We sell refillable hand sprayers to hairdressers and households. Customers want a mist spray bottle that keeps up a fine mist while the hand works it, without propellant or battery.

1. Volume: 2,000,000 a year, sold empty.
2. Capacity: at least 200 ml, brimful.
3. Size: no higher than 220 mm, for salon shelves. The lower 90 mm must drop into a round holder of 62 mm.
4. Mass: at most 100 g empty, since it is held at arm's length.
5. Mist: it must not break off at 75 strokes a minute. Flow at least 0.6 ml/s at all times while misting, with a mean droplet size of 80 microns or less.
6. Effort: one hand, with at most 35 N at the middle of the surface that the fingers press.
7. Use of the contents: no more than 10 ml left behind when it is held upright.
8. After filling, it must mist within 10 strokes. It must not drip after spraying, or leak when it lies on its side.
9. Life: 10,000 strokes with water, plant feed, hair lotion and diluted household cleaner, all as thin as water, at 5 to 40 °C.
10. Cost: at most 1.10 euros ex works, without tooling.
11. Our means: we are a packaging and dispenser maker with automatic assembly, printing and labelling, ultrasonic and hot-plate welding, extrusion, blow moulding, injection moulding and die cutting. Regular suppliers provide glass, aluminium cans, pressed metal, rubber mouldings, wire parts, films and cartons.

# The design

**What the hand and the pace ask for**

1. *Dose.* At 75 strokes a minute a stroke comes every 0.8 s. If the nozzle passes up to 1 ml/s, each stroke must deliver at least 0.8 ml. I choose a 15 mm bore and a 5.2 mm stroke: 177 mm² × 5.2 mm = 0.92 ml swept. The mechanism flexes under load and should stop the piston some 0.35 mm short, which leaves about 0.86 ml.

2. *Load.* I design for 4.8 bar in the pump, which covers a fully charged store and the losses on the way; the walls are sized for 5.5 bar. The piston then needs 0.48 × 177 = 85 N, its return spring 24 N and lip drag about 3 N: 112 N in all. The limit is 35 N at the fingers, so a lever must multiply by at least 3.2, and by more to cover friction.

**A lever over an upright pump**

3. *Trigger, not a push button.* With a 10 N spring, a button at 35 N leaves 25 N for the liquid. That allows 52 mm² of piston and needs 16.5 mm of stroke for the dose, all pressed by one fingertip. A trigger takes several fingers.

4. *Pivot at the back of the head.* The paddle swings in and down, and a cam on each arm presses the plunger. The middle of the paddle has a lever of 49 mm. The cams have 11.5 mm at rest and 13.0 mm at full stroke, so the ratio runs from 4.3 to 3.8. At 4.8 bar the fingers give 112 / 3.8 = 29.5 N, before friction at the cams and pins.

5. *Why a wide, short pump.* A 12 mm bore would need 8.1 mm of stroke. With the trigger's 24° swing the pivot would move to 22.5 mm behind the axis, and its eye, 3.8 mm in radius, would reach 26.3 mm, outside the head.

**Mist between the strokes**

6. *A store.* A plain pump stops spraying while the trigger returns. A spring-loaded piston takes the surplus of each stroke and feeds the nozzle meanwhile. The alternative is a gas bag. For 0.92 ml between 2.8 and 3.7 bar it needs 4.8 ml of gas precharged to 2.8 bar. Filling and sealing that costs an extra operation, and the film loses gas on the shelf. The cost limit favours the spring.

7. *Its size.* Bore 14, and 6 mm of travel before a port spills the excess: 154 mm² × 6 mm = 0.92 ml. The nozzle takes at most 0.74 ml in the 0.8 s from stroke to stroke; after the last one the mist lasts about a second. With 11 mm of travel it would last longer, but the fuller charge would take the fingers past 35 N. The spring has a rate of about 2.15 N/mm and is fitted 20.3 mm short of its free length: 43.6 N / 154 mm² = 2.8 bar empty, and (43.6 + 6 × 2.15) / 154 = 0.367 MPa, about 3.7 bar, at the spill port.

8. *Its place.* The store and its cap are 57 mm long. Stacked on a 198 mm product they would break the 220 mm limit, so they hang in the bottle. The room round the spring floods, so it takes no capacity. Its air leaves by a second port 5 mm below the spill port, which the piston's skirt covers.

9. *Outlet valve.* A sprung piston opens at about 2.3 bar with greased lips, below the store's 2.8 bar. The whole store therefore leaves as mist, and the valve shuts as soon as the pressure falls.

10. *Nozzle.* Three tangential grooves, 0.25 by 0.4 mm at their throats, feed a swirl chamber with a 0.35 mm orifice. With a discharge coefficient of 0.33 at 2.8 bar, 0.33 × 0.096 mm² × 23.7 m/s = 0.75 ml/s. At 3.7 bar and 0.35 it is 0.92 ml/s.

**Everything through one neck**

11. *One pump body.* Side by side, barrel and store would be about 36 mm wide. Set one below the other and offset 3 mm each way, they pass a 26 mm mouth. That suits an SPI 33-400 thread, 32 mm over its crest. Barrel wall 1.55 mm: 0.55 × 7.5 / 1.55 = 2.7 MPa.

12. *One seal at the neck.* The body's own flange presses on a foam gasket, squeezed from 1.5 to 1 mm, so no joint above it has to keep the bottle tight.

13. *Air in, no liquid out.* A port in the barrel lies between the piston's two lips at rest. After 2.9 mm of stroke the upper lip uncovers it and air replaces the liquid.

14. *Bottle.* 55 mm across and 93 mm to the shoulder, with a 0.7 mm PET wall. The dip tube stands behind the store and slants to the edge of the base.

**What carries the hand's force**

15. *Housing.* One PP piece holds the thread, the pump, the riser and the pivot pins. The trigger pulls the pins with about 134 N at a 35 N squeeze. On each 4 mm pin, 67 N × 1.7 mm / 6.3 mm³ = 18 MPa, against about 25 MPa that I allow PP for 10,000 strokes. A haunch under the pivot bar spreads the pull into the tower's back.

16. *Acetal against PP.* The plunger's head rubs on the trigger's R10 cams at roughly 30 MPa, so the plunger is acetal.

17. *Skin.* The shroud has an even 1.4 mm wall, which serves the mass limit, and a 42 mm waist for the hand. The cover stands on the housing, so the shroud's length does not set its height.

**Making 2,000,000 a year**

- Bottle: blown PET. It needs rounded corners and a base pushed up only 1 mm, so that it strips from two mould halves.
- Shroud, cover, trigger, housing, pump body, spout, end cap, valve cap and retainers: injection-moulded PP, with draft, and side actions where needed. The collar's thread is only 0.8 mm deep, so it strips off its core. This saves an unscrewing mould.
- Plunger and nozzle: injection-moulded acetal.
- Three pistons: moulded LDPE with 0.7 mm lips. The mould parts at a lip's tip, never across it.
- Dip tube: extruded LDPE, cut and bent warm.
- Two valve discs and the gasket: die-cut from bought silicone and foam sheet.
- Four springs: bought, coiled from stainless wire.
- Press fits between mouldings are 0.1 mm tight, most with ring barbs. There are no screws, and only one weld.

**Building it from the inside out**

1. Put the inlet disc and its retainer into the pump body from above. From below, fit the check disc and the other retainer, with its spring.
2. Grease the store, insert its piston and spring, and weld on the end cap.
3. Grease the barrel, insert the pump piston, and press the body into the housing.
4. Drop in the return spring and press the plunger through it into the piston.
5. Fit the greased outlet valve, its spring and its cap into the spout; press the spout into the riser.
6. Slide the trigger over the plunger's head and snap it onto the pins.
7. Snap on the shroud from below, then the cover from above. Press in the nozzle.
8. Add the gasket and dip tube, test, and screw on the bottle.

**Check against the brief**

- Capacity: met, 220 ml brimful against 200; about 207 ml with the head on.
- Size: met, 198 mm high against 220, 55 mm across in the holder of 62.
- Mass: estimated at 88 g; to be weighed.
- Unbroken mist: met on paper. 0.86 ml every 0.8 s is 1.07 ml/s, against at most 0.92 ml/s out. To be tested.
- Flow: met on paper, 0.75 ml/s at the lowest store pressure, against 0.6. To be tested; the grooves' steel can be trimmed on first samples.
- Droplets: 40 to 70 microns expected; to be tested.
- Effort: not shown. With greased lips and a full store at 3.7 bar it is (65 + 24 + 3) / 3.8 = 24 N, and friction at cams and pins adds some 5 N. At the 4.8 bar design load friction brings the 29.5 N to about 34.5 N, and dry lips at full charge also take just under 35 N. With the spill port at 11 mm of travel both cases would miss, at about 38 N: the 5 mm between take 5 × 2.15 / 154 = 0.07 MPa off the full charge and 0.07 × 177 / 3.8 = 3.3 N off the fingers. To be tested with greased and with dry lips, since the friction is a guess and less than 1 N is in hand. If it misses, the spill port must move up: each millimetre takes about 0.65 N off the fingers.
- Contents left: met, about 7 ml under the tube's mouth (2256 mm² × 3.3 mm, less the corners) and some 1.5 ml in store, riser and spout, against 10 ml.
- Priming and leaks: to be tested.
- Dripping: missed, since a dry lip in the outlet valve may leave a drip. To be tested with the diaphragm that has to replace it.
- Life and liquids: to be tested.
- Cost: not costed. Parts, assembly and the diaphragm have to be priced against the 1.10 euros before release. The spring store, the stripped thread and the screwless assembly serve it.

Trade-offs, of which only the tube's lean touches no need; the others stay open:

- The pistons depend on their silicone grease. With a dry lip the outlet valve may open only at 2.7 to 3.5 bar, close below the 3.7 bar at which the store spills, so up to 0.7 ml can stay in the store, and it shuts at a lower pressure, which may leave a drip. The brief rules that drip out, so a moulded rubber diaphragm must replace the outlet valve's sliding lip; its size, its spring, its clamping in the spout and a rubber that stands all four liquids have to be worked out, and it adds a bought part to the cost. In the pump and the store the grease has to outlast 10,000 strokes in all four liquids; if it doesn't, their lips need a material that runs dry.
- The mould's split line crosses the flange where the gasket seals. The vent is shut at rest, so warming from 5 to 40 °C puts over 0.1 bar on the gasket, and the foam has to cover that line. The step allowed there has to be fixed, and tried warm with the bottle on its side.
- The stripped thread engages only 0.65 mm a side. Its hold with the smallest neck in the widest collar has to be worked out.
- The dip tube leans to one side, because the store stands in front of it. Tilting the bottle forward does not gather the last liquid.

The model below still has the outlet valve with its greased lip. It can't be released until that is changed.

design.py (build123d, millimetres) builds the pieces and their assembly, and ends with product, the parts list, where each made piece names the folder of its shop programs. Its other words: bodies: what moves as one, the first standing still; joins: how the copies of a body hold; joints: a tree, each at 0 in the pose drawn; holds_by: the pair that keeps a setting, or hand, or load; stops: copies that meet at the end of a range; followers: pushed along until they touch; springs: their two ends; order: each copy with the way it comes from, and how far; show: about six seconds of the product at work; comes_out: pulls right out; yearly: how many are made in a year; spec: the ratings, loads, sizes and flows of such a product; lead: screwed in along its way; tolerances: datums, sizes and fits that matter, by piece. Part 1 of 2:

FILE: design.py
"""Continuous fine mist sprayer: a lever pump charges a spring accumulator, which feeds a swirl nozzle between strokes."""
from math import cos, radians, sin, tan

from build123d import *


# Heights (_Z) are above the floor, places (_Y) behind the bottle's axis; the large pieces have their origin there.
DRAFT = 0.6
SLOPE = tan(radians(DRAFT))
WALL = 1.4
PLAY = 0.2  # between moulded faces that pass each other
GRIP = 0.1  # on the diameter of press fits
BAND, WIDE_BAND = 0.045, 0.055  # plus or minus, on the diameters of press fits, pistons and their bores: up to 10, and above
RING = 0.12  # height of the ring barbs that keep press fits from working loose
CATCH = 0.45  # depth of the shroud's snaps

# Sealing lips of the three pistons, which run in silicone grease
LIP_L, LIP_LEAD, BORE_SLOPE = 2.8, 0.15, tan(radians(0.5))
LIP_T = 0.7  # the thinnest that fills; a precision moulder would take 0.4
LIP_PRESS, VALVE_PRESS, LAND = 0.08, 0.06, 0.12  # a side: a lip is bent in by its bore, and the stiff land behind it is clear

# Bottle
BOTTLE_D, BOTTLE_WALL, SHOULDER_Z, CORNER_R, DIMPLE_D = 55, 0.7, 92.7, 2.5, 14
PUSH_UP = 1  # the base must strip from two mould halves
NECK_D, THREAD_D, PITCH, TURNS, LIP_Z = 29.7, 32, 4.23, 1.25, 111.5  # SPI 33-400 thread, high in its band, on a tall neck
THREAD_FLAT, THREAD_Z = 0.4, LIP_Z - 2.4 - TURNS * PITCH
MOUTH_D, DOME_R, DOME_Z, SUPPORT_D, SUPPORT_Z, SUPPORT_T = 26, 23, 96.5, 33, 98.4, 1.2
GASKET_D, GASKET_BORE, GASKET_T, GASKET_SQUEEZE = 31.6, 25, 1.5, 0.5

# Shroud and cover: a row is height, radius, place of the centre
HEM_Z, WAIST_Z, RIM_Z, TOP_Z, RIM_R, RIM_Y, RIM_FILLET = 94, 146, 195, 198, 26, -1, 1.2
ROWS = [(HEM_Z, 26.1, 0), (106, 25.4, -0.3), (119, 24, -1), (132, 22.1, -1.7), (WAIST_Z, 21.2, -2),
        (159, 22, -1.8), (171, 23.7, -1.4), (183, 25.3, -1.1), (RIM_Z, RIM_R, RIM_Y)]
WINDOW_W, SILL_Z, CHEEK_Y, WINDOW_FLARE, TONGUE_Z = 22.2, 107.5, -14, 8, 177
COVER_T, SKIRT_R, SKIRT_Z, CLIP_W, CLIP_Z, CLIP_CATCH = 1.7, 24.3, 192, 3, 191, 0.7
GATE_H, GATE_SINK = 1, 0.5  # a pocket in the skirt keeps the gate's stub off the shroud
LUG_R, RIB_T, KEEPER_ANGLE, KEEPER_R = 19.1, 0.8, 41, 19.4
SILL_T, KEY_W, KEY_Y, KEY_Z = 2.2, 7, -21.5, SILL_Z - 3.4

# Pump: a stroke sweeps 0.92 ml, about a second of mist
PUMP_Y, PUMP_BORE, PISTON_H, PISTON_WALL, HOLLOW_H = 3, 15, 8.5, 1.5, LIP_L + 0.3
BUTTON_BARBS = (1.9, 5.4)  # from the end of the plunger
FLANGE_D, FLANGE_T, FLANGE_BARB, SEAL_Z = 30.2, 2.6, 0.65, LIP_Z + GASKET_T - GASKET_SQUEEZE
DECK_Z = SEAL_Z + FLANGE_T  # underside of the housing's deck, against which the bottle's neck clamps the pump body's flange
SEAT_Z = DECK_Z + 1.8  # its top, where the return spring stands
PISTON_Z = DECK_Z - 1 - PISTON_H  # at rest the piston stays clear of the deck, so that its barbs bear no load
STEM_D, STEM_RIB, RETURN_L, VENT_D, VENT_Z = 7, 1.8, 28, 1.2, PISTON_Z + 3.8
RISER_Y, RISER_BORE, RISER_TOP_Z, SPIGOT_D, SPIGOT_L = -8.5, 2.6, 176, 5, 6.5
RISER_L = RISER_TOP_Z - DECK_Z

# Trigger: it pivots behind the plunger, so that the paddle swings in and down; a cam on each arm presses on the plunger's head
TRIGGER_W, TRIGGER_WALL, CROWN_R = 21, 1.8, 38
PADDLE_TOP, PADDLE_TIP, PADDLE_HEEL = (-26.4, 176.5), (-48, 138), (-25, 157)  # (y, z)
PIVOT_Y, PIVOT_Z, PIN_D, PIN_SPAN, PIVOT_CATCH, EYE_R, SWING = 15.5, 184, 4, 23.6, 0.75, 3.8, 24
ARM_T, ARM_STEP, ARM_TOP, STOP_Y, STOP_Z, STOP_L, LEDGE_X = 2.6, -24, 7.5, -16.8, 172, 3.2, 6.3
CAM_R, CAM_ARM, CAM_RISE = 10, PIVOT_Y - PUMP_Y, 3.5  # its centre lies before and above the pivot at half stroke
NOOK_R = 2.5  # blends the cam into the arm's lower edge
HEAD_W, HEAD_T, GUSSET_H = 5, 1.8, 9  # of the plunger
TILT = radians(SWING / 2)  # from rest to half stroke
STROKE = 2 * CAM_ARM * sin(TILT)
HEAD_Z = PIVOT_Z + STROKE / 2 + CAM_RISE * cos(TILT) - CAM_R
FLOOR_Z, BUTTON_Z = PISTON_Z - STROKE, PISTON_Z + PISTON_WALL
PISTON_LIPS = [PUMP_BORE / 2 + BORE_SLOPE * (z + STROKE) + LIP_PRESS  # radius of each crest
               for z in (HOLLOW_H - LIP_L + LIP_LEAD, HOLLOW_H + PISTON_WALL + LIP_L - LIP_LEAD)]
JAW_Y, CHIN_Z = PIVOT_Y + PIN_D / 2 + 0.1, PIVOT_Z - PIN_D / 2  # of the cover's clips

# Housing
APRON_Y, APRON_LEAN, APRON_W, APRON_TOP_W, APRON_STEP_Z, APRON_Z = -18.4, 3, 17, 11.6, 145, 160
COLLAR_D, COLLAR_BORE, COLLAR_Z = 35.2, 32.3, 101
COLLAR_THREAD = 0.8  # lower than the 1.2 of an SPI cap from an unscrewing core, so that it strips
TOWER_W, TOWER_WALL, TOWER_FRONT, TOWER_Z = 17.7, 1.6, -6.6, PIVOT_Z + PIN_D / 2 - 0.2
HAUNCH_Y, HAUNCH_Z = PIVOT_Y + 1, CHIN_Z - 6  # reach and foot of the haunch under the pivot bar

# Disc valves
INLET_Y, PORT_D, DISC_D, DISC_T, LIFT, CAGE_D, CHECK_SPRING_D = 7, 2.4, 5, 1, 0.8, 5.6, 3.2
RETAINER_D, RETAINER_L, RETAINER_BARB, LEG_L = 6.4, 2.8, 2.1, 2.2
CAGE_L = DISC_T + LIFT + LEG_L
INLET_Z, CHECK_Z = FLOOR_Z - CAGE_L - RETAINER_L - 0.1, FLOOR_Z - 1.6  # the seats

STORE_Y, STORE_D, STORE_END_D, STORE_STEP_Z, STORE_END_Z, CAP_H = -3, 17.6, 18.2, 68, 45, 8.5
STORE_BORE, ROOF_Z, CROWN_Z, SPILL_TRAVEL, AIR_TRAVEL, STORE_TRAVEL, CUP_L, CUP_PILOT = 14, 92.1, 88.5, 6, 11, 12, 6, 2
WELD_D, WELD_L, WELD_BEAD, CAP_FLOOR, GUIDE_W, DRAIN_D = 16, 2.5, 0.15, 1.8, 8.8, 1.6
STORE_SPRING_Z, STORE_LIP_Z = STORE_END_Z - CAP_H + CAP_FLOOR, CROWN_Z + LIP_L - LIP_LEAD
STORE_LIP_R = STORE_BORE / 2 + BORE_SLOPE * STORE_TRAVEL / 2 + LIP_PRESS  # where the bore is widest, the pressure spreads the lip

# Dip tube
TUBE_D, TUBE_WALL, TUBE_Y, TUBE_SLANT, TUBE_RUN = 4, 0.75, 8.6, 17.5, 67.5
TUBE_TOP_Z, SOCKET_L, TUBE_LEAD, TUBE_BEND_R = 86, 7, 9, 30

# Nozzle and spout: lengths along the spout run backward from the riser's axis
NOZZLE_Z, NOZZLE_Y, NOZZLE_D, BEZEL_D, RECESS_D, ORIFICE_D = 184.5, -28, 10, 12, 4.6, 0.35
NOZZLE_L, NOZZLE_FRONT, SWIRL_D, SWIRL_DEPTH, NOSE_D, POST_D, POST_L = 9, 3.6, 2, 0.4, 7.6, 3.6, 6
GROOVE_W, GROOVE_MOUTH, GROOVE_L = 0.25, 0.7, 2.6  # the width at which the grooves enter the swirl chamber sets the flow
NOSE_BARB, SPIGOT_BARB, PLUG_BARB = 3.8, 1.6, 0.9  # from the end of the nose, the leg's shoulder and the cap's flange
VALVE_RISE, VALVE_BORE, VALVE_SEAT, VALVE_LIFT, FEED_D = 2.3, 9, -7, 1, 1.8
VALVE_CROWN, VALVE_BACK, PLUG_L, SPOUT_END = 5, 8.5, 3, 20.2
VALVE_LIP = VALVE_CROWN - LIP_L + LIP_LEAD
PLUG_D = VALVE_BORE + 2 * SLOPE * (SPOUT_END - VALVE_LIP)
VALVE_Z, BARREL_R = NOZZLE_Z + VALVE_RISE, VALVE_BORE / 2 + WALL

# Stainless springs: wire, outside diameter, active coils, free length, fitted length
SPRINGS = {
    "Return spring": (1, 10.4, 12, 50, RETURN_L),  # 19 to 24 N
    "Accumulator spring": (1.5, 12.6, 15, 64.5, CROWN_Z - CUP_L - STORE_SPRING_Z),  # 2.8 bar empty, 3.7 bar when it spills
    "Outlet spring": (0.8, 7.8, 5, 14.5, SPOUT_END - PLUG_L - VALVE_BACK),  # with the lip's drag it opens at 2.3 bar and shuts at 1.7
    "Check spring": (0.25, CHECK_SPRING_D, 4, 3.5, LIFT + LEG_L),
}

CUT, ASIDE = Mode.SUBTRACT, Mode.PRIVATE
ON_BASE = (Align.CENTER, Align.CENTER, Align.MIN)


def outline(plane, *corners):
    """A face through the corners; a third number rounds its corner."""
    with BuildSketch(plane) as sketch:
        Polygon(*[corner[:2] for corner in corners], align=None)
        for u, v, radius in [corner for corner in corners if len(corner) > 2]:
            fillet(sketch.vertices().sort_by_distance((u, v))[0], radius)
    return sketch.sketch


def mirrored(*corners):
    """The corners of an outline from those of its right half."""
    return [*corners, *[(-u, v) for u, v in corners[::-1] if u]]


def turn(*profile, at=Plane.XY, mode=Mode.ADD):
    """Revolves (radius, height) corners about the plane's normal."""
    return revolve(outline(Plane(at.origin, at.x_dir, -at.y_dir), *profile), Axis(at.origin, at.z_dir), mode=mode)


def rod(d, low, high, at=Plane.XY, mode=Mode.ADD):
    return turn((0, low), (d / 2, low), (d / 2, high), (0, high), at=at, mode=mode)


def barb(d, crest, way=1, at=Plane.XY, mode=Mode.ADD):
    """The ring barb on a plug of diameter d, or its groove in a socket; the flank that holds lies that way, at 30 degrees to strip"""
    root, tip = d / 2 - 0.2, d / 2 + RING
    return turn((root, crest - way * 1.9), (tip - 0.02, crest - way * 0.4), (tip, crest), (root, crest + way * 0.55), at=at, mode=mode)


def lip(bore, root, way, crest):
    """Corners of a sealing lip that flares that way from the height root to the radius crest: from the inside, over its tip, to the land."""
    land, tip = bore / 2 - LAND, root + way * LIP_L
    return [(land - LIP_T, root, 0.3), (crest - LIP_T, tip), (crest - 0.08, tip), (crest, tip - way * LIP_LEAD), (land, root)]


def cross(span, thickness, root, tip):
    """Two drafted ribs at right angles, between two heights."""
    with BuildSketch(Plane.XY.offset(root)) as section:
        Rectangle(span, thickness)
        Rectangle(thickness, span)
    return extrude(section.sketch, abs(tip - root), dir=(0, 0, tip - root), taper=DRAFT, mode=ASIDE)


def upright(y):
    return Plane((0, y, 0))


def lengthwise(z):
    """A plane whose normal runs backward at that height."""
    return Plane((0, 0, z), (1, 0, 0), (0, 1, 0))


def crosswise(y, z):
    return Plane((0, y, z), (0, 1, 0), (1, 0, 0))


def thread(root, crest, z):
    """A right-handed ridge with 30 degree flanks, from height z upward."""
    tip = THREAD_FLAT / 2
    base = tip + abs(crest - root) * tan(radians(30))
    section = outline(Plane.XZ, (root, z - base), (crest, z - tip), (crest, z + tip), (root, z + base))
    return sweep(section, Edge.make_helix(PITCH, TURNS * PITCH, root, (0, 0, z)), is_frenet=True)


def bottle_skin(wall=0):
    """The bottle as a full body, or hollowed to that wall."""
    r, neck = BOTTLE_D / 2, NECK_D / 2
    with BuildPart() as bottle:
        with BuildSketch(Plane.XZ) as profile:
            Polygon((0, PUSH_UP), (DIMPLE_D / 2 - 2, PUSH_UP), (DIMPLE_D / 2 + 1, 0), (r, 0), (r, SHOULDER_Z), (DOME_R, SHOULDER_Z),
                    (DOME_R - 4, DOME_Z - 0.5), (neck, DOME_Z), (neck, LIP_Z), (0, LIP_Z), align=None)
            fillet([v for v in profile.vertices() if v.X > 1 and v.Y < DOME_Z], CORNER_R)
            fillet(profile.vertices().sort_by_distance((neck, DOME_Z))[0], 1)
        revolve(axis=Axis.Z)
        if wall:
            offset(amount=-wall, openings=bottle.faces().sort_by(Axis.Z)[-1])
            turn((MOUTH_D / 2, LIP_Z), (neck, LIP_Z), (neck, LIP_Z - wall), (MOUTH_D / 2, LIP_Z - wall))  # the land that seals on the gasket
        # the support ring, by which the preform is carried
        turn((neck - 0.1, SUPPORT_Z), (SUPPORT_D / 2, SUPPORT_Z + 0.1), (SUPPORT_D / 2, SUPPORT_Z + SUPPORT_T - 0.2), (neck - 0.1, SUPPORT_Z + SUPPORT_T))
        thread(neck - 0.1, THREAD_D / 2, THREAD_Z)
    return bottle.part


def make_bottle():
    return bottle_skin(BOTTLE_WALL)


def make_gasket():
    with BuildPart() as gasket:
        Cylinder(GASKET_D / 2, GASKET_T, align=ON_BASE)
        Hole(GASKET_BORE / 2)
    return gasket.part


def hourglass(inset=0):
    return Solid.make_loft([Wire.make_circle(r - inset, Plane((0, y, z), (0, -1, 0), (0, 0, 1))) for z, r, y in ROWS])


def window(gap=0):
    """The room for trigger and tongue: it runs out through the front, and flares into the rim."""
    half, top, wide = WINDOW_W / 2 - gap, RIM_Z + 0.4 + 3 * gap, WINDOW_W / 2 + WINDOW_FLARE + 1
    with BuildSketch(Plane.XZ.offset(-CHEEK_Y - 2)) as opening:
        Polygon(*mirrored((half - gap * 3, SILL_Z), (half, top), (wide, top), (wide, TOP_Z + 1)), align=None)
        fillet(opening.vertices().group_by(Axis.Y)[1].sort_by(Axis.X)[1:3], WINDOW_FLARE)
        fillet(opening.vertices().group_by(Axis.Y)[0], 1.5)
    return extrude(opening.sketch, 20, dir=(0, -1, 0), taper=-DRAFT, mode=ASIDE)


def shroud_rib(foot, *edge):
    """A radial rib on +x, drafted both ways from the waist; edge is its inner outline upward from its foot."""
    top = edge[-1][1]
    end = outline(Plane.YZ, *mirrored((RIB_T / 2, foot), (RIB_T / 2 + SLOPE * (WAIST_Z - KEY_Z), WAIST_Z), (RIB_T / 2, top)))
    side = outline(Plane.XZ, *edge, (RIM_R + 1, top), (RIM_R + 1, foot))
    return extrude(side, 2, both=True, mode=ASIDE) & extrude(end, RIM_R + 2, both=True, mode=ASIDE)


def shroud_room():
    """The hollow of the shroud, less the ribs and cheeks that stand in it."""
    cheek, lean, collar = WINDOW_W / 2 + RIB_T + 0.1, SLOPE * (WAIST_Z - SILL_Z), COLLAR_D / 2 + PLAY
    # a rib on each side snaps over a long lug of the collar, and bears on it against the key's side load
    hook = shroud_rib(KEY_Z, (LUG_R + PLAY, KEY_Z), (LUG_R + 0.05, SEAT_Z - 0.25), (LUG_R - CATCH, SEAT_Z - 0.25),
                      (LUG_R - CATCH - lean, WAIST_Z), (LUG_R + 2.5, WAIST_Z + 12))
    # two ribs behind centre the collar, and keep the trigger's eyes on their pins
    keeper = shroud_rib(KEY_Z, (collar + 0.1, KEY_Z), (collar - lean, WAIST_Z), (KEEPER_R, PIVOT_Z + 1), (KEEPER_R + 2, PIVOT_Z + 4))
    with BuildPart() as trough:  # the window's cheeks, and its sill, on which the apron stands
        loft([outline(Plane.XY.offset(z), *mirrored((x, -RIM_R - 2), (x, y))) for z, x, y in
              ((SILL_Z - SILL_T, cheek, CHEEK_Y - lean), (WAIST_Z, cheek + lean, CHEEK_Y), (TONGUE_Z - 10, cheek + 0.1, CHEEK_Y - 10))], ruled=True)
        # a notch takes the collar's key, so that the sill carries the screwing torque in its own plane
        with Locations((0, 0, HEM_Z)):
            Box(KEY_W + PLAY, 2 * (PLAY - KEY_Y), SILL_Z - 0.05 - HEM_Z, align=ON_BASE, mode=CUT)
        rod(2 * collar, HEM_Z, SILL_Z, mode=CUT)
    with BuildPart() as room:
        add(hourglass(WALL))
        add([trough.part, hook, hook.rotate(Axis.Z, 180), *[keeper.rotate(Axis.Z, 90 + side * KEEPER_ANGLE) for side in (-1, 1)]], mode=CUT)
    return room.part


def make_shroud():
    room, opening = shroud_room(), window()
    with BuildPart() as shroud:
        add(hourglass())
        fillet(shroud.faces().sort_by(Axis.Z)[-1].edges(), RIM_FILLET)
        fillet(shroud.faces().sort_by(Axis.Z)[0].edges(), 0.4)
        add(opening, mode=CUT)
        skin = shroud.faces().sort_by(SortBy.AREA)[-1]
        fillet([e for e in skin.edges() if e.center().Y < CHEEK_Y and abs(e.center().X) < WINDOW_W / 2 + 3 and e.center().Z > SILL_Z - 1], 0.6)
        add(room, mode=CUT)
    return shroud.part


def clip_notch():
    """Corners of the notch that frees a jaw of the cover, down to the crest of its barb."""
    return [(JAW_Y - 2, CLIP_Z), (JAW_Y, CLIP_Z), (JAW_Y, CHIN_Z + 0.05), (JAW_Y - 0.1 - CLIP_CATCH, CHIN_Z + 0.05), (JAW_Y - 0.1 - CLIP_CATCH, CHIN_Z - 0.3)]


def make_cover():
    """It stands on the tower and clips onto its pivot bar, so that the shroud's length doesn't matter to it."""
    inner, eaves, axis, tongue = RIM_R - 2.3, RIM_Z - 1.5, upright(RIM_Y), window(0.15)
    tooth, tip = HEAD_W / 2, CHIN_Z - 1.8
    with BuildSketch(Plane.XZ.offset(-RIM_Y)) as section:
        with BuildLine():
            TangentArc((0, TOP_Z), (RIM_R, RIM_Z - 0.6), tangent=(1, 0))
            Polyline((RIM_R, RIM_Z - 0.6), (RIM_R - 0.7, TONGUE_Z), (inner + 0.2, TONGUE_Z), (inner, eaves))
            TangentArc((0, TOP_Z - COVER_T), (inner, eaves), tangent=(1, 0))
            Line((0, TOP_Z - COVER_T), (0, TOP_Z))
        make_face()
        fillet(section.vertices().sort_by_distance((RIM_R, RIM_Z))[0], 2.5)
        fillet(section.vertices().sort_by_distance((inner, eaves))[0], 1)
    rim = turn((SKIRT_R, TOP_Z), (SKIRT_R, eaves), (inner - 0.4, eaves), (inner - 0.4, TONGUE_Z - 1),
               (RIM_R + 1, TONGUE_Z - 1), (RIM_R + 1, TOP_Z), at=axis, mode=ASIDE)
    skirt = turn((SKIRT_R - 1.2, SKIRT_Z), (SKIRT_R, SKIRT_Z), (SKIRT_R, RIM_Z - 0.5), (SKIRT_R - WALL, RIM_Z - 0.5), at=axis, mode=ASIDE)
    with BuildPart() as cover:
        revolve(section.sketch, Axis(axis.origin, axis.z_dir))
        add(rim - tongue, mode=CUT)
        add(skirt - tongue)
        with Locations((0, RIM_Y + SKIRT_R, SKIRT_Z)):
            Box(4, 2 * GATE_SINK, GATE_H, align=ON_BASE, mode=CUT)
        rod(BEZEL_D, NOZZLE_Y + PLAY, RIM_Y - inner - 0.7, at=lengthwise(NOZZLE_Z))  # a raised ring round the nozzle
        rod(NOZZLE_D + 2 * PLAY, NOZZLE_Y, RIM_Y - SKIRT_R + 2.5, at=lengthwise(NOZZLE_Z), mode=CUT)
        # two ribs stand on the tower's walls; a tooth of each lies in the guide slot, and a jaw snaps under the pivot bar
        side = outline(Plane.YZ, (TOWER_FRONT, TOP_Z - 1.4), (TOWER_FRONT + 0.3, TOWER_Z),
                       (PUMP_Y - tooth, TOWER_Z), (PUMP_Y - tooth + 0.1, PIVOT_Z - 1), (PUMP_Y + tooth - 0.1, PIVOT_Z - 1), (PUMP_Y + tooth, TOWER_Z),
                       (PIVOT_Y - 3, TOWER_Z), *clip_notch(), (JAW_Y + 0.2, tip), (JAW_Y + CLIP_W - 0.8, tip),
                       (JAW_Y + CLIP_W + 0.2, RIM_Z - 0.6), (0, TOP_Z - 1))
        end = outline(Plane.XZ, *mirrored((RIB_T / 2, tip - 1), (RIB_T / 2 + SLOPE * (TOP_Z - tip + 1), TOP_Z)))
        rib = extrude(side, 1, both=True, mode=ASIDE) & extrude(end, RIM_R, both=True, mode=ASIDE)
        with GridLocations(TOWER_W - TOWER_WALL, 0, 2, 1):
            add(rib)
    return cover.part


def on_trigger(y, z):
    """A place on the trigger at rest, measured from its pivot as it stands at half stroke."""
    y, z = y - PIVOT_Y, z - PIVOT_Z
    return Vector(y * cos(TILT) - z * sin(TILT), y * sin(TILT) + z * cos(TILT))

def trigger_side():
    """Corners of a side wall: along its lower edge from the tip past the cam to the eye, and along its top edge back to the paddle."""
    top, tip, heel = [on_trigger(*p) for p in (PADDLE_TOP, PADDLE_TIP, PADDLE_HEEL)]
    nook = (-CAM_ARM - 6.5, CAM_RISE - CAM_R + 2.6)  # where the lower edge runs into the cam, clear of the plunger's head
    lower = [(tip.X - 1, tip.Y - 0.2), (tip.X + 4, tip.Y + 0.2), (heel.X, heel.Y), (nook[0] - 2.5, heel.Y + 12), nook, (0.5, -EYE_R - 1), (2.8, -2.4)]
    upper = [(1, EYE_R - 0.2), (2 - CAM_ARM, ARM_TOP), (nook[0], ARM_TOP - 0.3), (top.X + 9, ARM_TOP - 4, 4),
             (top.X + 5.5, top.Y + 1.1, 2.5), (top.X - 1, top.Y - 0.2)]
    return lower, upper


def trigger_body(inset=0):
    """The crowned paddle with the splayed block of its arms behind it; inside the shroud the arms thicken outward."""
    top, tip = on_trigger(*PADDLE_TOP), on_trigger(*PADDLE_TIP)
    along = (top - tip).normalized()
    centre = tip + Vector(along.Y, -along.X) * CROWN_R
    half, swell = TRIGGER_W / 2 - inset, 0 if inset else ARM_T - TRIGGER_WALL
    plan = [(half + more + SLOPE * (y - tip.X), y) for more, y in ((0, tip.X - 1), (0, ARM_STEP - 4), (swell, ARM_STEP), (swell, 5))]
    with BuildPart() as body:
        extrude(outline(Plane.XY, *mirrored(*plan)), 70, both=True)
        crown = Plane((0, centre.X, centre.Y), (1, 0, 0), (0, along.X, along.Y))
        rod(2 * (CROWN_R - inset), -10, 100, at=crown, mode=Mode.INTERSECT)
    return body.part

def make_trigger():
    lower, upper = trigger_side()
    outer, inner, side = trigger_body(), trigger_body(TRIGGER_WALL), outline(Plane.XY, *lower, *upper)
    # a ledge inside each wall comes up under the housing's lintel, and stops the trigger at rest
    stop = on_trigger(STOP_Y, STOP_Z)
    end = [(LEDGE_X, stop.Y), (LEDGE_X, stop.Y - TRIGGER_WALL), (PIN_SPAN, stop.Y - TRIGGER_WALL), (PIN_SPAN, stop.Y)]
    ledge = extrude(outline(Plane.XZ.offset(-stop.X), *end), 25, dir=(0, -1, 0), taper=-DRAFT)
    with BuildPart() as trigger:
        add(outer)
        with BuildSketch(Plane.YZ) as arm:
            with Locations((-CAM_ARM, CAM_RISE)):  # the cam is the lower half of a circle
                Circle(CAM_R)
                Rectangle(3 * CAM_R, CAM_R, align=(Align.CENTER, Align.MIN), mode=CUT)
            add(side)
            fillet(arm.vertices().sort_by_distance(lower[4])[0], NOOK_R)
            Circle(EYE_R)
            Circle((PIN_D + PLAY) / 2, mode=CUT)
        extrude(amount=TRIGGER_W, both=True, mode=Mode.INTERSECT)
        fillet([e for e in trigger.edges().filter_by(GeomType.LINE).sort_by(Axis.Z) if abs(e.center().X) > 1][:2], 1.5)
        fillet(trigger.faces().filter_by(GeomType.CYLINDER).sort_by(SortBy.AREA)[-1].edges(), 0.9)
        add(inner - ledge - ledge.mirror(Plane.YZ), mode=CUT)
        with Locations((0, EYE_R, 0)):  # grooves lead the pivot pins to the eyes, which spread and snap over them
            Box(PIN_SPAN - 2 * PIVOT_CATCH, 2 * EYE_R, PIN_D + 0.1, mode=CUT)
    return trigger.part


def tower_room():
    """The hollow of the tower, in which plunger and return spring stand; above the riser it is open to the front."""
    half, front, grow = TOWER_W / 2 - TOWER_WALL, TOWER_FRONT + TOWER_WALL, SLOPE * (TOWER_Z - SEAT_Z)
    foot = outline(Plane.XY.offset(SEAT_Z), *mirrored((half - grow, front + grow), (half - grow, PUMP_Y + 7.5)))
    head = outline(Plane.XY.offset(TOWER_Z), *mirrored((half, front), (half, PIVOT_Y - PIN_D / 2)))
    gap = outline(Plane.XZ, *mirrored((half - 0.15, RISER_TOP_Z), (half - 0.03, TOWER_Z)))
    return loft([foot, head], mode=ASIDE) + extrude(gap, 14, dir=(0, -1, 0), mode=ASIDE)


def apron():
    """The leaning plate that closes the window; it narrows where the trigger passes. A hard squeeze flexes the paddle 3 degrees further, onto it."""
    half = APRON_W / 2
    with BuildPart() as plate:
        with BuildSketch(Plane((0, APRON_Y, SILL_Z)).rotated((-APRON_LEAN, 0, 0))):
            Polygon(*mirrored((0, 0), (half, 0.15), (half, WALL), (0, WALL + 0.15)), align=None)
        extrude(amount=APRON_Z - SILL_Z + 2, both=True)
        face = outline(Plane.XZ, *mirrored((half + 1, SILL_Z), (half + 1, APRON_STEP_Z - 2), (APRON_TOP_W / 2, APRON_STEP_Z + 6), (APRON_TOP_W / 2, APRON_Z)))
        extrude(face, COLLAR_D, both=True, mode=Mode.INTERSECT)
    return plate.part


def make_housing():
    r, bore, half, pin, end = COLLAR_D / 2, COLLAR_BORE / 2, TOWER_W / 2, PIN_D / 2, PIN_SPAN / 2
    crest, foot, riser = bore - COLLAR_THREAD, DECK_Z + 1, upright(RISER_Y)
    socket, boss, pipe, mouth = SPIGOT_D / 2, SPIGOT_D / 2 + WALL, RISER_BORE / 2 + TOWER_WALL, RISER_BORE / 2 + 0.3
    room, plate = tower_room(), apron()
    with BuildPart() as housing:
        # collar and deck, with the recess for the pump body's flange
        turn((bore + 0.1, COLLAR_Z), (r - 0.4, COLLAR_Z), (r, COLLAR_Z + 1), (r, SEAT_Z - 0.2), (half - 1, SEAT_Z), (0, SEAT_Z), (0, DECK_Z),
             ((FLANGE_D - GRIP) / 2 - SLOPE * FLANGE_T, DECK_Z), ((FLANGE_D - GRIP) / 2, SEAL_Z), (bore - 0.05, SEAL_Z))
        barb(FLANGE_D - GRIP, SEAL_Z + FLANGE_BARB, -1, mode=CUT)
        # its ridge bears on the lower flank of the bottle's SPI 33-400 thread
        thread(bore + 0.3, crest, THREAD_Z - THREAD_FLAT - (THREAD_D / 2 - crest) * tan(radians(30)) - 0.02)
        lugs = outline(Plane.XZ, (r - 0.5, COLLAR_Z + 1), (LUG_R, KEY_Z + 1), (LUG_R, SEAT_Z - 0.3), (r - 0.5, SEAT_Z - 0.3))
        extrude([*lugs.faces(), *lugs.mirror(Plane.YZ).faces()], 1.5, both=True)  # the shroud snaps over these
        # the apron's foot, with a key that lies in the shroud's sill
        extrude(outline(Plane.YZ, (KEY_Y, KEY_Z), (-bore - 0.2, KEY_Z), (-bore - 0.2, DECK_Z), (APRON_Y + 1, DECK_Z),
                        (APRON_Y + 1, SILL_Z), (KEY_Y, SILL_Z)), KEY_W / 2, both=True)
        # the tower's back leans out, and swells to a haunch that takes the pivot bar's pull
        backs = ((foot, PUMP_Y + 9), (HAUNCH_Z, PIVOT_Y - 0.8), (CHIN_Z + 0.5, HAUNCH_Y), (TOWER_Z, PIVOT_Y - 0.4))
        levels = [(z, half - SLOPE * (TOWER_Z - z), back) for z, back in backs]
        loft([outline(Plane.XY.offset(z), *mirrored((0, TOWER_FRONT - 0.15), (x, TOWER_FRONT), (x, back), (0, back + 0.15)))
              for z, x, back in levels], ruled=True)
        turn((0, -end), (pin, -end), (pin, -half - 0.2), (pin + 0.1, 0), (pin, half + 0.2), (pin, end), (0, end), at=crosswise(PIVOT_Y, PIVOT_Z))
        chin = [(PIVOT_Y - 1, CHIN_Z + 0.05), (JAW_Y - 0.1, CHIN_Z + 0.05), (JAW_Y - 0.1, PIVOT_Z), (PIVOT_Y - 1, PIVOT_Z)]
        extrude(outline(Plane.YZ, *chin), half - PLAY, both=True, taper=DRAFT)  # a square edge for the cover's jaws
        for side in (-1, 1):  # ramps spread the trigger's arms
            ramp = outline(upright(PIVOT_Y).offset(PIVOT_Z), (side * (end - 0.9), -pin - 0.1), (side * (end + 0.1), -pin - 0.1), (side * (end + 0.1), -0.6))
            extrude(ramp, PIN_D, both=True, mode=CUT)
        turn((0, foot), (boss, foot), (boss, DECK_Z + SPIGOT_L + 1), (pipe, DECK_Z + SPIGOT_L + 3), (pipe, RISER_TOP_Z - SPIGOT_L - 3),
             (boss, RISER_TOP_Z - SPIGOT_L - 1), (boss, RISER_TOP_Z), (0, RISER_TOP_Z), at=riser)
        add(plate)
        web = [(APRON_Y + 1 + tan(radians(APRON_LEAN)) * (z - SILL_Z), z) for z in (STOP_Z + 1, foot)]
        extrude(outline(Plane.YZ, *web, (RISER_Y, foot), (RISER_Y, STOP_Z + 1)), 0.5, both=True)
        # the lintel against which the trigger rests
        under, over, brow = STOP_Z - SLOPE * LEDGE_X, STOP_Z + 2.8, STOP_Y - STOP_L
        lintel = outline(Plane.YZ, (TOWER_FRONT + 0.5, under), (STOP_Y, under), (brow, under + STOP_L * tan(TILT + SLOPE)),
                         (brow, over), (TOWER_FRONT + 0.5, over))
        extrude(lintel, half - 0.4, both=True, taper=DRAFT)
        add(room, mode=CUT)
        with BuildSketch(crosswise(PUMP_Y, TOWER_Z)):
            SlotCenterToCenter(2 * (TOWER_Z - HEAD_Z + STROKE + GUSSET_H - 2), HEAD_W + PLAY, rotation=90)  # guides the plunger's head
        extrude(amount=TOWER_W, both=True, mode=CUT)
        rod(STEM_D + 1, DECK_Z, SEAT_Z, at=upright(PUMP_Y), mode=CUT)
        for z, way in ((DECK_Z, 1), (RISER_TOP_Z, -1)):  # the riser is cored from both ends
            bore_line = [(0, 0), (socket + 0.3, 0), (socket, 0.5), (socket - SLOPE * (SPIGOT_L - 0.4), SPIGOT_L + 0.1),
                         (mouth, SPIGOT_L + 0.6), (RISER_BORE / 2, RISER_L / 2), (0, RISER_L / 2)]
            turn(*[(u, z + way * v) for u, v in bore_line], at=riser, mode=CUT)
        barb(SPIGOT_D, RISER_TOP_Z - SPIGOT_BARB, at=riser, mode=CUT)
    return housing.part


def pump_bores():
    """The hollows of the pump body that open upward, and those that open downward."""
    pump, store, seat, cage, port, tube = PUMP_BORE / 2, STORE_BORE / 2, RETAINER_D / 2, CAGE_D / 2, PORT_D / 2, TUBE_D / 2
    mouth, socket, shelf = STORE_END_Z + WELD_L, TUBE_TOP_Z - SOCKET_L, CHECK_Z - CAGE_L
    # a ridge on the floor fills the piston's hollow, and drives its air out through the gaps at the two valves
    hub, crest = STEM_D / 2 + PISTON_WALL, FLOOR_Z + HOLLOW_H - 0.5
    ridge = turn((hub + PLAY, FLOOR_Z), (hub + 0.5, crest, 0.3), (pump - 1.05, crest, 0.3), (pump - 0.85, FLOOR_Z), at=upright(PUMP_Y))
    gaps = outline(Plane.XY.offset(FLOOR_Z), *mirrored((port - 0.3, PUMP_Y - pump - 1), (seat + 1.2, PUMP_Y + pump + 1)))
    ridge -= extrude(gaps, HOLLOW_H, dir=(0, 0, 1), taper=-DRAFT)
    with BuildPart() as upper:
        turn((0, FLOOR_Z), (pump, FLOOR_Z), (pump + BORE_SLOPE * (DECK_Z - 1 - FLOOR_Z), DECK_Z - 1), (pump + 0.45, DECK_Z), (0, DECK_Z), at=upright(PUMP_Y))
        turn((0, INLET_Z - WALL), (port, INLET_Z - WALL), (port, INLET_Z), (cage - 0.05, INLET_Z), (cage, INLET_Z + CAGE_L), (seat, INLET_Z + CAGE_L),
             (seat + SLOPE * RETAINER_L, FLOOR_Z - 0.1), (seat + 0.15, FLOOR_Z), (0, FLOOR_Z), at=upright(INLET_Y))
        barb(RETAINER_D, INLET_Z + CAGE_L + RETAINER_BARB, at=upright(INLET_Y))
        add(ridge, mode=CUT)
        turn((0, ROOF_Z), (RISER_BORE / 2 - 0.2, ROOF_Z), (RISER_BORE / 2 + 0.1, DECK_Z + SPIGOT_L), (0, DECK_Z + SPIGOT_L), at=upright(RISER_Y))
    with BuildPart() as lower:
        turn((0, STORE_END_Z), (WELD_D / 2 + 0.05, STORE_END_Z), (WELD_D / 2, mouth), (store + BORE_SLOPE * (ROOF_Z - mouth), mouth), (store, ROOF_Z),
             (seat + 1.1, ROOF_Z), (seat + 1, CROWN_Z), (seat + 0.4, CROWN_Z), (seat + SLOPE * RETAINER_L, shelf - RETAINER_L),
             (seat, shelf), (cage, shelf), (cage - 0.05, CHECK_Z),
             (port, CHECK_Z), (port, FLOOR_Z), (0, FLOOR_Z), at=upright(STORE_Y))
        barb(RETAINER_D, shelf - RETAINER_BARB, -1, at=upright(STORE_Y))
        with Locations((0, STORE_Y, CROWN_Z)):
            Box(STORE_BORE - 3, 2, 2.4, align=ON_BASE)  # lets the liquid out of the boss on which the piston rests
        # a ring in the socket bites into the dip tube
        turn((0, socket), (tube + 0.2, socket), (tube - 0.1, socket + 1.5), (tube - 0.1, TUBE_TOP_Z - 1.4), (tube - 0.2, TUBE_TOP_Z - 0.8),
             (tube - 0.1, TUBE_TOP_Z - 0.5), (tube - 0.1, TUBE_TOP_Z), (tube - 0.3, TUBE_TOP_Z),
             (tube - 0.37, INLET_Z - WALL), (0, INLET_Z - WALL), at=upright(TUBE_Y))
    return upper.part, lower.part


def make_pump_body():
    barrel, pocket, spigot = PUMP_BORE / 2 + 1.55, RETAINER_D / 2 + 1.2, (SPIGOT_D + GRIP) / 2
    socket_z, under = TUBE_TOP_Z - SOCKET_L, FLOOR_Z - WALL
    bores = pump_bores()
    with BuildPart() as body:
        turn((0, STORE_END_Z), (STORE_END_D / 2, STORE_END_Z), (STORE_END_D / 2, STORE_STEP_Z - 2),
             (STORE_D / 2, STORE_STEP_Z + 2), (STORE_D / 2, ROOF_Z + WALL - 0.2),
             (pocket, ROOF_Z + WALL + 0.2), (pocket, FLOOR_Z), (0, FLOOR_Z), at=upright(STORE_Y))
        turn((0, under - 0.5), (barrel, under + 0.1), (barrel, DECK_Z), (0, DECK_Z), at=upright(PUMP_Y))
        # the flange covers the bottle's lip, and is the gasket's seat
        turn((0, SEAL_Z - 0.2), (FLANGE_D / 2, SEAL_Z), (FLANGE_D / 2, DECK_Z - 0.5), (FLANGE_D / 2 - 0.15, DECK_Z), (0, DECK_Z))
        barb(FLANGE_D, SEAL_Z + FLANGE_BARB, -1)
        turn((0, INLET_Z - WALL - 1.5), (pocket - 0.4, INLET_Z - 0.5), (pocket, INLET_Z + CAGE_L - 1), (pocket, FLOOR_Z), (0, FLOOR_Z), at=upright(INLET_Y))
        rod(TUBE_D + 2.2, socket_z, INLET_Z, at=upright(TUBE_Y))
        turn((0, ROOF_Z), (spigot + 0.4, ROOF_Z), (spigot + 0.4, DECK_Z - 1), (spigot, DECK_Z - 1), (spigot, DECK_Z + 0.5),
             (spigot - SLOPE * (SPIGOT_L - 1), DECK_Z + SPIGOT_L - 0.5), (spigot - 0.3, DECK_Z + SPIGOT_L), (0, DECK_Z + SPIGOT_L), at=upright(RISER_Y))
        extrude(outline(Plane.YZ, (RISER_Y, socket_z + 1), (TUBE_Y, socket_z + 1), (TUBE_Y, SEAL_Z), (RISER_Y, SEAL_Z)),
                1, both=True)  # a web ties them together
        add(list(bores), mode=CUT)
        rod(VENT_D, 0, barrel + 1, at=crosswise(PUMP_Y, VENT_Z), mode=CUT)  # at rest it lies between the piston's lips
        # a port spills what the full accumulator can't take; another, below the piston's skirt, lets the air out of the spring's room
        for travel in (SPILL_TRAVEL, AIR_TRAVEL):
            rod(VENT_D, -STORE_D, 0, at=crosswise(STORE_Y, STORE_LIP_Z - travel - VENT_D / 2), mode=CUT)
    return body.part


def make_end_cap():
    r, bore, floor, bead = STORE_D / 2, STORE_BORE / 2, CAP_FLOOR - CAP_H, WELD_D / 2 + 0.05 + WELD_BEAD
    with BuildPart() as cap:
        # the plug's tip finds the socket; its root is the shear bead, which melts in the ultrasonic weld
        turn((0, -CAP_H), (r - 0.1, -CAP_H), (r, 0), (bead, 0), (bead, 1), (WELD_D / 2, 1.2), (WELD_D / 2 - 0.1, WELD_L - 0.2),
             (bore + 0.1, WELD_L - 0.2), (bore - 0.05, floor), (0, floor))
        fillet(cap.faces().sort_by(Axis.Z)[0].edges(), 1)
        with PolarLocations(bore / 2, 2, 45):
            Hole(DRAIN_D / 2)
        add(cross(GUIDE_W, 1.7, floor, CROWN_Z - CUP_L - CUP_PILOT - STORE_TRAVEL - STORE_END_Z))  # guides the spring and stops the piston
    return cap.part


def make_accumulator_piston():
    """A thin cup; the pip in its middle is for the gate."""
    r = STORE_BORE / 2
    with BuildPart() as cup:
        turn((0, LIP_L), (0.8, LIP_L), (0.9, 0, 0.4), *lip(STORE_BORE, 0, 1, STORE_LIP_R), (r - LAND - SLOPE * CUP_L, -CUP_L),
             (r - 1.65, -CUP_L), (r - 1.7, -PISTON_WALL, 0.6), (0, -PISTON_WALL))
        # ribs stiffen the crown and seat the spring, and their tips centre it
        add([cross(STORE_BORE - 2, 1.3, 0.3 - PISTON_WALL, -CUP_L), cross(GUIDE_W + 0.5, 1, -CUP_L, -CUP_L - CUP_PILOT)])
    return cup.part


def make_pump_piston():
    """A thin cup: the lower lip holds the pressure, the upper one shuts the vent; its closed hub grips the plunger's two barbs."""
    socket, hub, web = (STEM_D - GRIP) / 2, STEM_D / 2 + PISTON_WALL, HOLLOW_H + PISTON_WALL
    low, high = PISTON_LIPS
    with BuildPart() as piston:
        turn((0, 0), (hub, 0), (hub + 0.3, HOLLOW_H, 0.5), *lip(PUMP_BORE, HOLLOW_H, -1, low), *lip(PUMP_BORE, web, 1, high)[::-1],
             (hub + 0.1, web, 0.5), (hub, PISTON_H), (socket + 0.4, PISTON_H), (socket, PISTON_H - 0.7), (socket, PISTON_WALL), (0, PISTON_WALL))
        for crest in BUTTON_BARBS:
            barb(2 * socket, PISTON_WALL + crest, mode=CUT)
    return piston.part


def make_plunger():
    """Its origin is the end of the button that is pressed into the piston."""
    r, rib, seat, top = STEM_D / 2, STEM_RIB / 2, SEAT_Z + RETURN_L - BUTTON_Z, HEAD_Z - BUTTON_Z
    flange, neck, end, under = r + 2.2, TOWER_W / 2 - TOWER_WALL - 2 * PLAY, PIN_SPAN / 2, top - HEAD_T
    with BuildPart() as plunger:
        for crest in BUTTON_BARBS:
            turn((0, crest - 1.9), (r - 0.3, crest - 1.9), (r, crest - 1.4), (r, crest + 0.55), (0, crest + 0.55))
            barb(STEM_D, crest)
        blade = mirrored((r - 0.25, 1), (r - 0.25, seat + 1), (flange - 0.5, seat + 1), (neck, top - GUSSET_H), (end, under - 1), (end, under + 1))
        extrude(outline(Plane.XZ, *blade), rib, both=True)
        for foot, tip, reach in ((1, seat + 1, r - 0.25), (seat + 1, under, flange - 0.7)):  # ribs against buckling
            extrude(outline(Plane.XY.offset(foot), *mirrored((rib - 0.12, -reach), (rib - 0.05, 0), (rib - 0.12, reach))), tip - foot, dir=(0, 0, 1))
        turn((0, seat - 0.1), (flange, seat + 0.02), (flange, seat + 1.6), (0, seat + 1.8))
        # the flat head, on which the trigger's cams bear
        half, lean = HEAD_W / 2, SLOPE * HEAD_W / 2
        extrude(outline(Plane.YZ, (-half, under), (half, under), (half, top - lean), (-half, top + lean)), end, both=True)
    return plunger.part


def make_valve_disc():
    with BuildPart() as disc:
        Cylinder(DISC_D / 2, DISC_T, align=ON_BASE)
    return disc.part


def make_valve_retainer():
    """A sleeve on three legs, which limit the disc's lift; their roots grip the end coil of the check spring."""
    r, leg, port = (RETAINER_D + GRIP) / 2, CAGE_D / 2 - 0.15, PORT_D / 2
    grip = (CHECK_SPRING_D - GRIP) / 2
    with BuildPart() as retainer:
        turn((grip + 0.3, -LEG_L), (leg - 0.1, -LEG_L), (leg, 0), (grip, 0), (grip, -0.4), (grip + 0.2, -0.8))
        with Locations((0, 0, -LEG_L)), PolarLocations(r - 1, 3):
            Box(2.4, 2, LEG_L, align=ON_BASE, mode=CUT)
        turn((port, 0), (r - 0.2, 0), (r + SLOPE * 0.4, 0.4), (r + SLOPE * RETAINER_L, RETAINER_L), (port, RETAINER_L))
        barb(2 * r, RETAINER_BARB)
    return retainer.part

def spout_bores():
    """Valve chamber with its seat, feed ring round the post, and the way up from the riser."""
    r, feed, post = VALVE_BORE / 2, FEED_D / 2, NOZZLE_Y + NOZZLE_FRONT - RISER_Y
    chamber = turn((0, post + POST_L), (feed, post + POST_L), (feed, VALVE_SEAT - 0.4), (feed + 0.4, VALVE_SEAT),
                   (r + SLOPE * (VALVE_SEAT - VALVE_LIP), VALVE_SEAT),
                   (PLUG_D / 2, SPOUT_END), (0, SPOUT_END), at=lengthwise(VALVE_RISE), mode=ASIDE)
    chamber += barb(PLUG_D, SPOUT_END - PLUG_BARB, at=lengthwise(VALVE_RISE), mode=ASIDE)
    ring = turn((POST_D / 2, post), (NOSE_D / 2 - 0.9, post), (NOSE_D / 2 - 1, post + POST_L), (POST_D / 2 + 0.08, post + POST_L), at=lengthwise(0), mode=ASIDE)
    foot = RISER_TOP_Z - SPIGOT_L - NOZZLE_Z
    way = turn((0, foot), (RISER_BORE / 2 + 0.1, foot), (RISER_BORE / 2 - 0.1, VALVE_RISE - 2), (0, VALVE_RISE - 2), mode=ASIDE)
    return chamber, ring, way

def make_spout():
    """Its origin is where the nozzle's axis crosses the riser's."""
    nose, spigot, post, seat = NOSE_D / 2, (SPIGOT_D + GRIP) / 2, NOZZLE_Y + NOZZLE_FRONT - RISER_Y, RISER_TOP_Z - NOZZLE_Z
    chamber, ring, way = spout_bores()
    with BuildPart() as spout:
        turn((0, VALVE_SEAT - 1.6), (BARREL_R - 0.15, VALVE_SEAT - 1.6), (BARREL_R, 0),
             (BARREL_R - SLOPE * SPOUT_END, SPOUT_END), (0, SPOUT_END), at=lengthwise(VALVE_RISE))
        turn((0, post), (nose - 1.2, post), (nose - 1.2, post + 0.3), (nose - 0.2, post + 0.3), (nose, post + 0.9),
             (nose, post + POST_L - 1), (nose + 0.15, 0), (0, 0), at=lengthwise(0))
        barb(NOSE_D, post + NOSE_BARB, at=lengthwise(0))
        turn((0, seat - SPIGOT_L), (spigot - 0.3, seat - SPIGOT_L), (spigot - SLOPE * (SPIGOT_L - 1), seat - SPIGOT_L + 0.5),
             (spigot, seat - 0.5), (spigot, seat), (spigot + 0.8, seat), (spigot + 0.8, 0), (0, 0))
        barb(2 * spigot, seat - SPIGOT_BARB)
        # two fins lie between the tower's walls, and aim the nose
        fins = outline(lengthwise(0), *mirrored((TOWER_W / 2 - TOWER_WALL - PLAY, 0), (TOWER_W / 2 - TOWER_WALL - PLAY, -WALL)))
        extrude(fins, SPOUT_END - 2, dir=(0, 1, 0), taper=DRAFT)
        add([chamber, ring, way], mode=CUT)
    return spout.part


def make_outlet_valve():
    """A thin cup whose hollow nose shuts the seat; pressure on the ring round the nose opens it."""
    land, feed, back = VALVE_BORE / 2 - LAND, FEED_D / 2, VALVE_CROWN + PISTON_WALL
    with BuildPart() as valve:
        turn((0, VALVE_SEAT - 0.7), (feed - 0.3, VALVE_SEAT - 0.7), (feed + 0.8, VALVE_SEAT + 0.4), (feed + 0.95, VALVE_CROWN, 0.3),
             *lip(VALVE_BORE, VALVE_CROWN, -1, VALVE_BORE / 2 + VALVE_PRESS), (land - 0.05, VALVE_BACK), (land - PISTON_WALL, VALVE_BACK),
             (land - PISTON_WALL - 0.05, back), (feed, back), (feed - 0.15, VALVE_SEAT + 1), (0, VALVE_SEAT + 1))
    return valve.part


def make_valve_cap():
    """Its hollow stem guides and stops the valve, and vents the room behind it."""
    r, stem = (PLUG_D + GRIP) / 2, VALVE_CROWN + PISTON_WALL + VALVE_LIFT - SPOUT_END
    with BuildPart() as cap:
        turn((1.25, stem), (2.5, stem), (2.65, -PLUG_L), (r - 0.25, -PLUG_L), (r - SLOPE * (PLUG_L - 0.5), 0.5 - PLUG_L),
             (r, 0), (BARREL_R - 0.3, 0), (BARREL_R - 0.3, 1),
             (r - 1.3, 1), (r - 1.4, WALL - PLUG_L), (1.4, WALL - PLUG_L))
        barb(2 * r, -PLUG_BARB)
    return cap.part


def make_nozzle():
    r, bore, swirl, floor = NOZZLE_D / 2, (NOSE_D - GRIP) / 2, SWIRL_D / 2, NOZZLE_FRONT - SWIRL_DEPTH
    outer, inner = swirl - 0.02, swirl - 0.02 - GROOVE_W  # the flanks of a groove at its throat
    with BuildPart() as nozzle:
        turn((ORIFICE_D / 2, floor - 0.6), (1, floor - 0.9), (RECESS_D / 2 - 0.3, floor - 0.9), (RECESS_D / 2, 0),
             (r, 0), (r + SLOPE * NOZZLE_L, NOZZLE_L), (bore + 0.25, NOZZLE_L),
             (bore, NOZZLE_L - 0.5), (bore, NOZZLE_FRONT), (swirl, NOZZLE_FRONT), (swirl, floor), (ORIFICE_D / 2, floor))
        barb(2 * bore, NOZZLE_FRONT + NOSE_BARB, mode=CUT)
        fillet(nozzle.faces().sort_by(Axis.Z)[0].outer_wire().edges(), 0.4)
        with BuildSketch(Plane.XY.offset(floor)), PolarLocations(0, 3):
            # tangential grooves, which narrow to their throat at the chamber's wall
            Polygon((inner, 0), (outer, 0), (outer, GROOVE_L), (outer - GROOVE_MOUTH, GROOVE_L), (inner, 0.7), align=None)
        extrude(amount=SWIRL_DEPTH, mode=CUT)
    return nozzle.part


def make_dip_tube():
    """Its bend is set warm; it straightens to pass the neck."""
    with BuildPart() as tube:
        with BuildLine(Plane.XZ):
            lead = Line((0, 0), (0, -TUBE_LEAD))
            bend = JernArc((0, -TUBE_LEAD), (0, -1), TUBE_BEND_R, TUBE_SLANT)
            PolarLine(bend @ 1, TUBE_RUN, TUBE_SLANT - 90)
        with BuildSketch():
            Circle(TUBE_D / 2)
            Circle(TUBE_D / 2 - TUBE_WALL, mode=CUT)
        sweep()
    return tube.part


def make_spring(name):
    wire, outer, _, _, fitted = SPRINGS[name]
    with BuildPart() as spring:
        Cylinder(outer / 2, fitted, align=ON_BASE)
        Hole(outer / 2 - wire)
    return spring.part


if __name__ == "__main__":
    disc, retainer = make_valve_disc(), make_valve_retainer()
    backward, over = (-90, 0, 0), (180, 0, 0)
    assembly = Compound(children=[
        Location() * make_bottle(),  # Bottle-1
        Location() * make_housing(),  # Housing-1
        Location() * make_shroud(),  # Shroud-1
        Location() * make_cover(),  # Cover-1
        Location() * make_pump_body(),  # Pump body-1
        Location((0, 0, SEAL_Z - GASKET_T)) * make_gasket(),  # Gasket-1
        Location((0, TUBE_Y, TUBE_TOP_Z)) * make_dip_tube(),  # Dip tube-1
        Location((0, PIVOT_Y, PIVOT_Z), (-SWING / 2, 0, 0)) * make_trigger(),  # Trigger-1
        Location((0, PUMP_Y, BUTTON_Z)) * make_plunger(),  # Plunger-1
        Location((0, PUMP_Y, PISTON_Z)) * make_pump_piston(),  # Pump piston-1
        Location((0, PUMP_Y, SEAT_Z)) * make_spring("Return spring"),  # Return spring-1
        Location((0, INLET_Y, INLET_Z)) * disc,  # Valve disc-1
        Location((0, INLET_Y, INLET_Z + CAGE_L)) * retainer,  # Valve retainer-1
        Location((0, STORE_Y, CHECK_Z), over) * disc,  # Valve disc-2
        Location((0, STORE_Y, CHECK_Z - CAGE_L), over) * retainer,  # Valve retainer-2
        Location((0, STORE_Y, CHECK_Z - CAGE_L)) * make_spring("Check spring"),  # Check spring-1
        Location((0, STORE_Y, CROWN_Z)) * make_accumulator_piston(),  # Accumulator piston-1
        Location((0, STORE_Y, STORE_SPRING_Z)) * make_spring("Accumulator spring"),  # Accumulator spring-1
        Location((0, STORE_Y, STORE_END_Z)) * make_end_cap(),  # End cap-1
        Location((0, RISER_Y, NOZZLE_Z)) * make_spout(),  # Spout-1
        Location((0, RISER_Y, VALVE_Z), backward) * make_outlet_valve(),  # Outlet valve-1
        Location((0, RISER_Y + VALVE_BACK, VALVE_Z), backward) * make_spring("Outlet spring"),  # Outlet spring-1
        Location((0, RISER_Y + SPOUT_END, VALVE_Z), backward) * make_valve_cap(),  # Valve cap-1
        Location((0, NOZZLE_Y, NOZZLE_Z), backward) * make_nozzle(),  # Nozzle-1
    ])

WHITE, NATURAL, STEEL = "white plastic", "#e4e4e0 plastic", "stainless steel 304"
MADE = {
    "Bottle": ("PET", "clear"), "Shroud": ("PP", WHITE), "Cover": ("PP", WHITE), "Trigger": ("PP", WHITE), "Nozzle": ("acetal (POM)", "black plastic"),
    "Housing": ("PP", NATURAL), "Pump body": ("PP", NATURAL), "End cap": ("PP", NATURAL), "Spout": ("PP", NATURAL), "Valve cap": ("PP", NATURAL),
    "Valve retainer": ("PP", NATURAL), "Plunger": ("acetal (POM)", WHITE), "Pump piston": ("LDPE", NATURAL), "Accumulator piston": ("LDPE", NATURAL),
    "Outlet valve": ("LDPE", NATURAL), "Dip tube": ("LDPE", NATURAL), "Valve disc": ("silicone", WHITE), "Gasket": ("foam", WHITE),
    **{name: (STEEL, "stainless steel") for name in SPRINGS},
}
PIECES = {name: {"folder": name.lower().replace(" ", "_"), "material": material, "finish": finish} for name, (material, finish) in MADE.items()}
for name in ("Dip tube", "Pump piston", "Accumulator piston", "Outlet valve"):  # thin-walled, with lips that their bores bend in
    PIECES[name]["flexible"] = True
UP, DOWN, FRONT, BACK = [0, 0, 1], [0, 0, -1], [0, -1, 0], [0, 1, 0]
SLANT = radians(TUBE_SLANT)
TUBE_MOUTH = [TUBE_BEND_R * (1 - cos(SLANT)) + (TUBE_RUN - 2) * sin(SLANT), TUBE_Y,
              TUBE_TOP_Z - TUBE_LEAD - TUBE_BEND_R * sin(SLANT) - (TUBE_RUN - 2) * cos(SLANT)]
SPRAYING = {"inlet valve": LIFT, "check valve": LIFT, "outlet valve": VALVE_LIFT}


def held(band, *points):
    return [{"at": at, "size": [-band, band]} for at in points]


def put(copy, way, travel):
    return {"put": [copy], "from": way, "travel": travel}
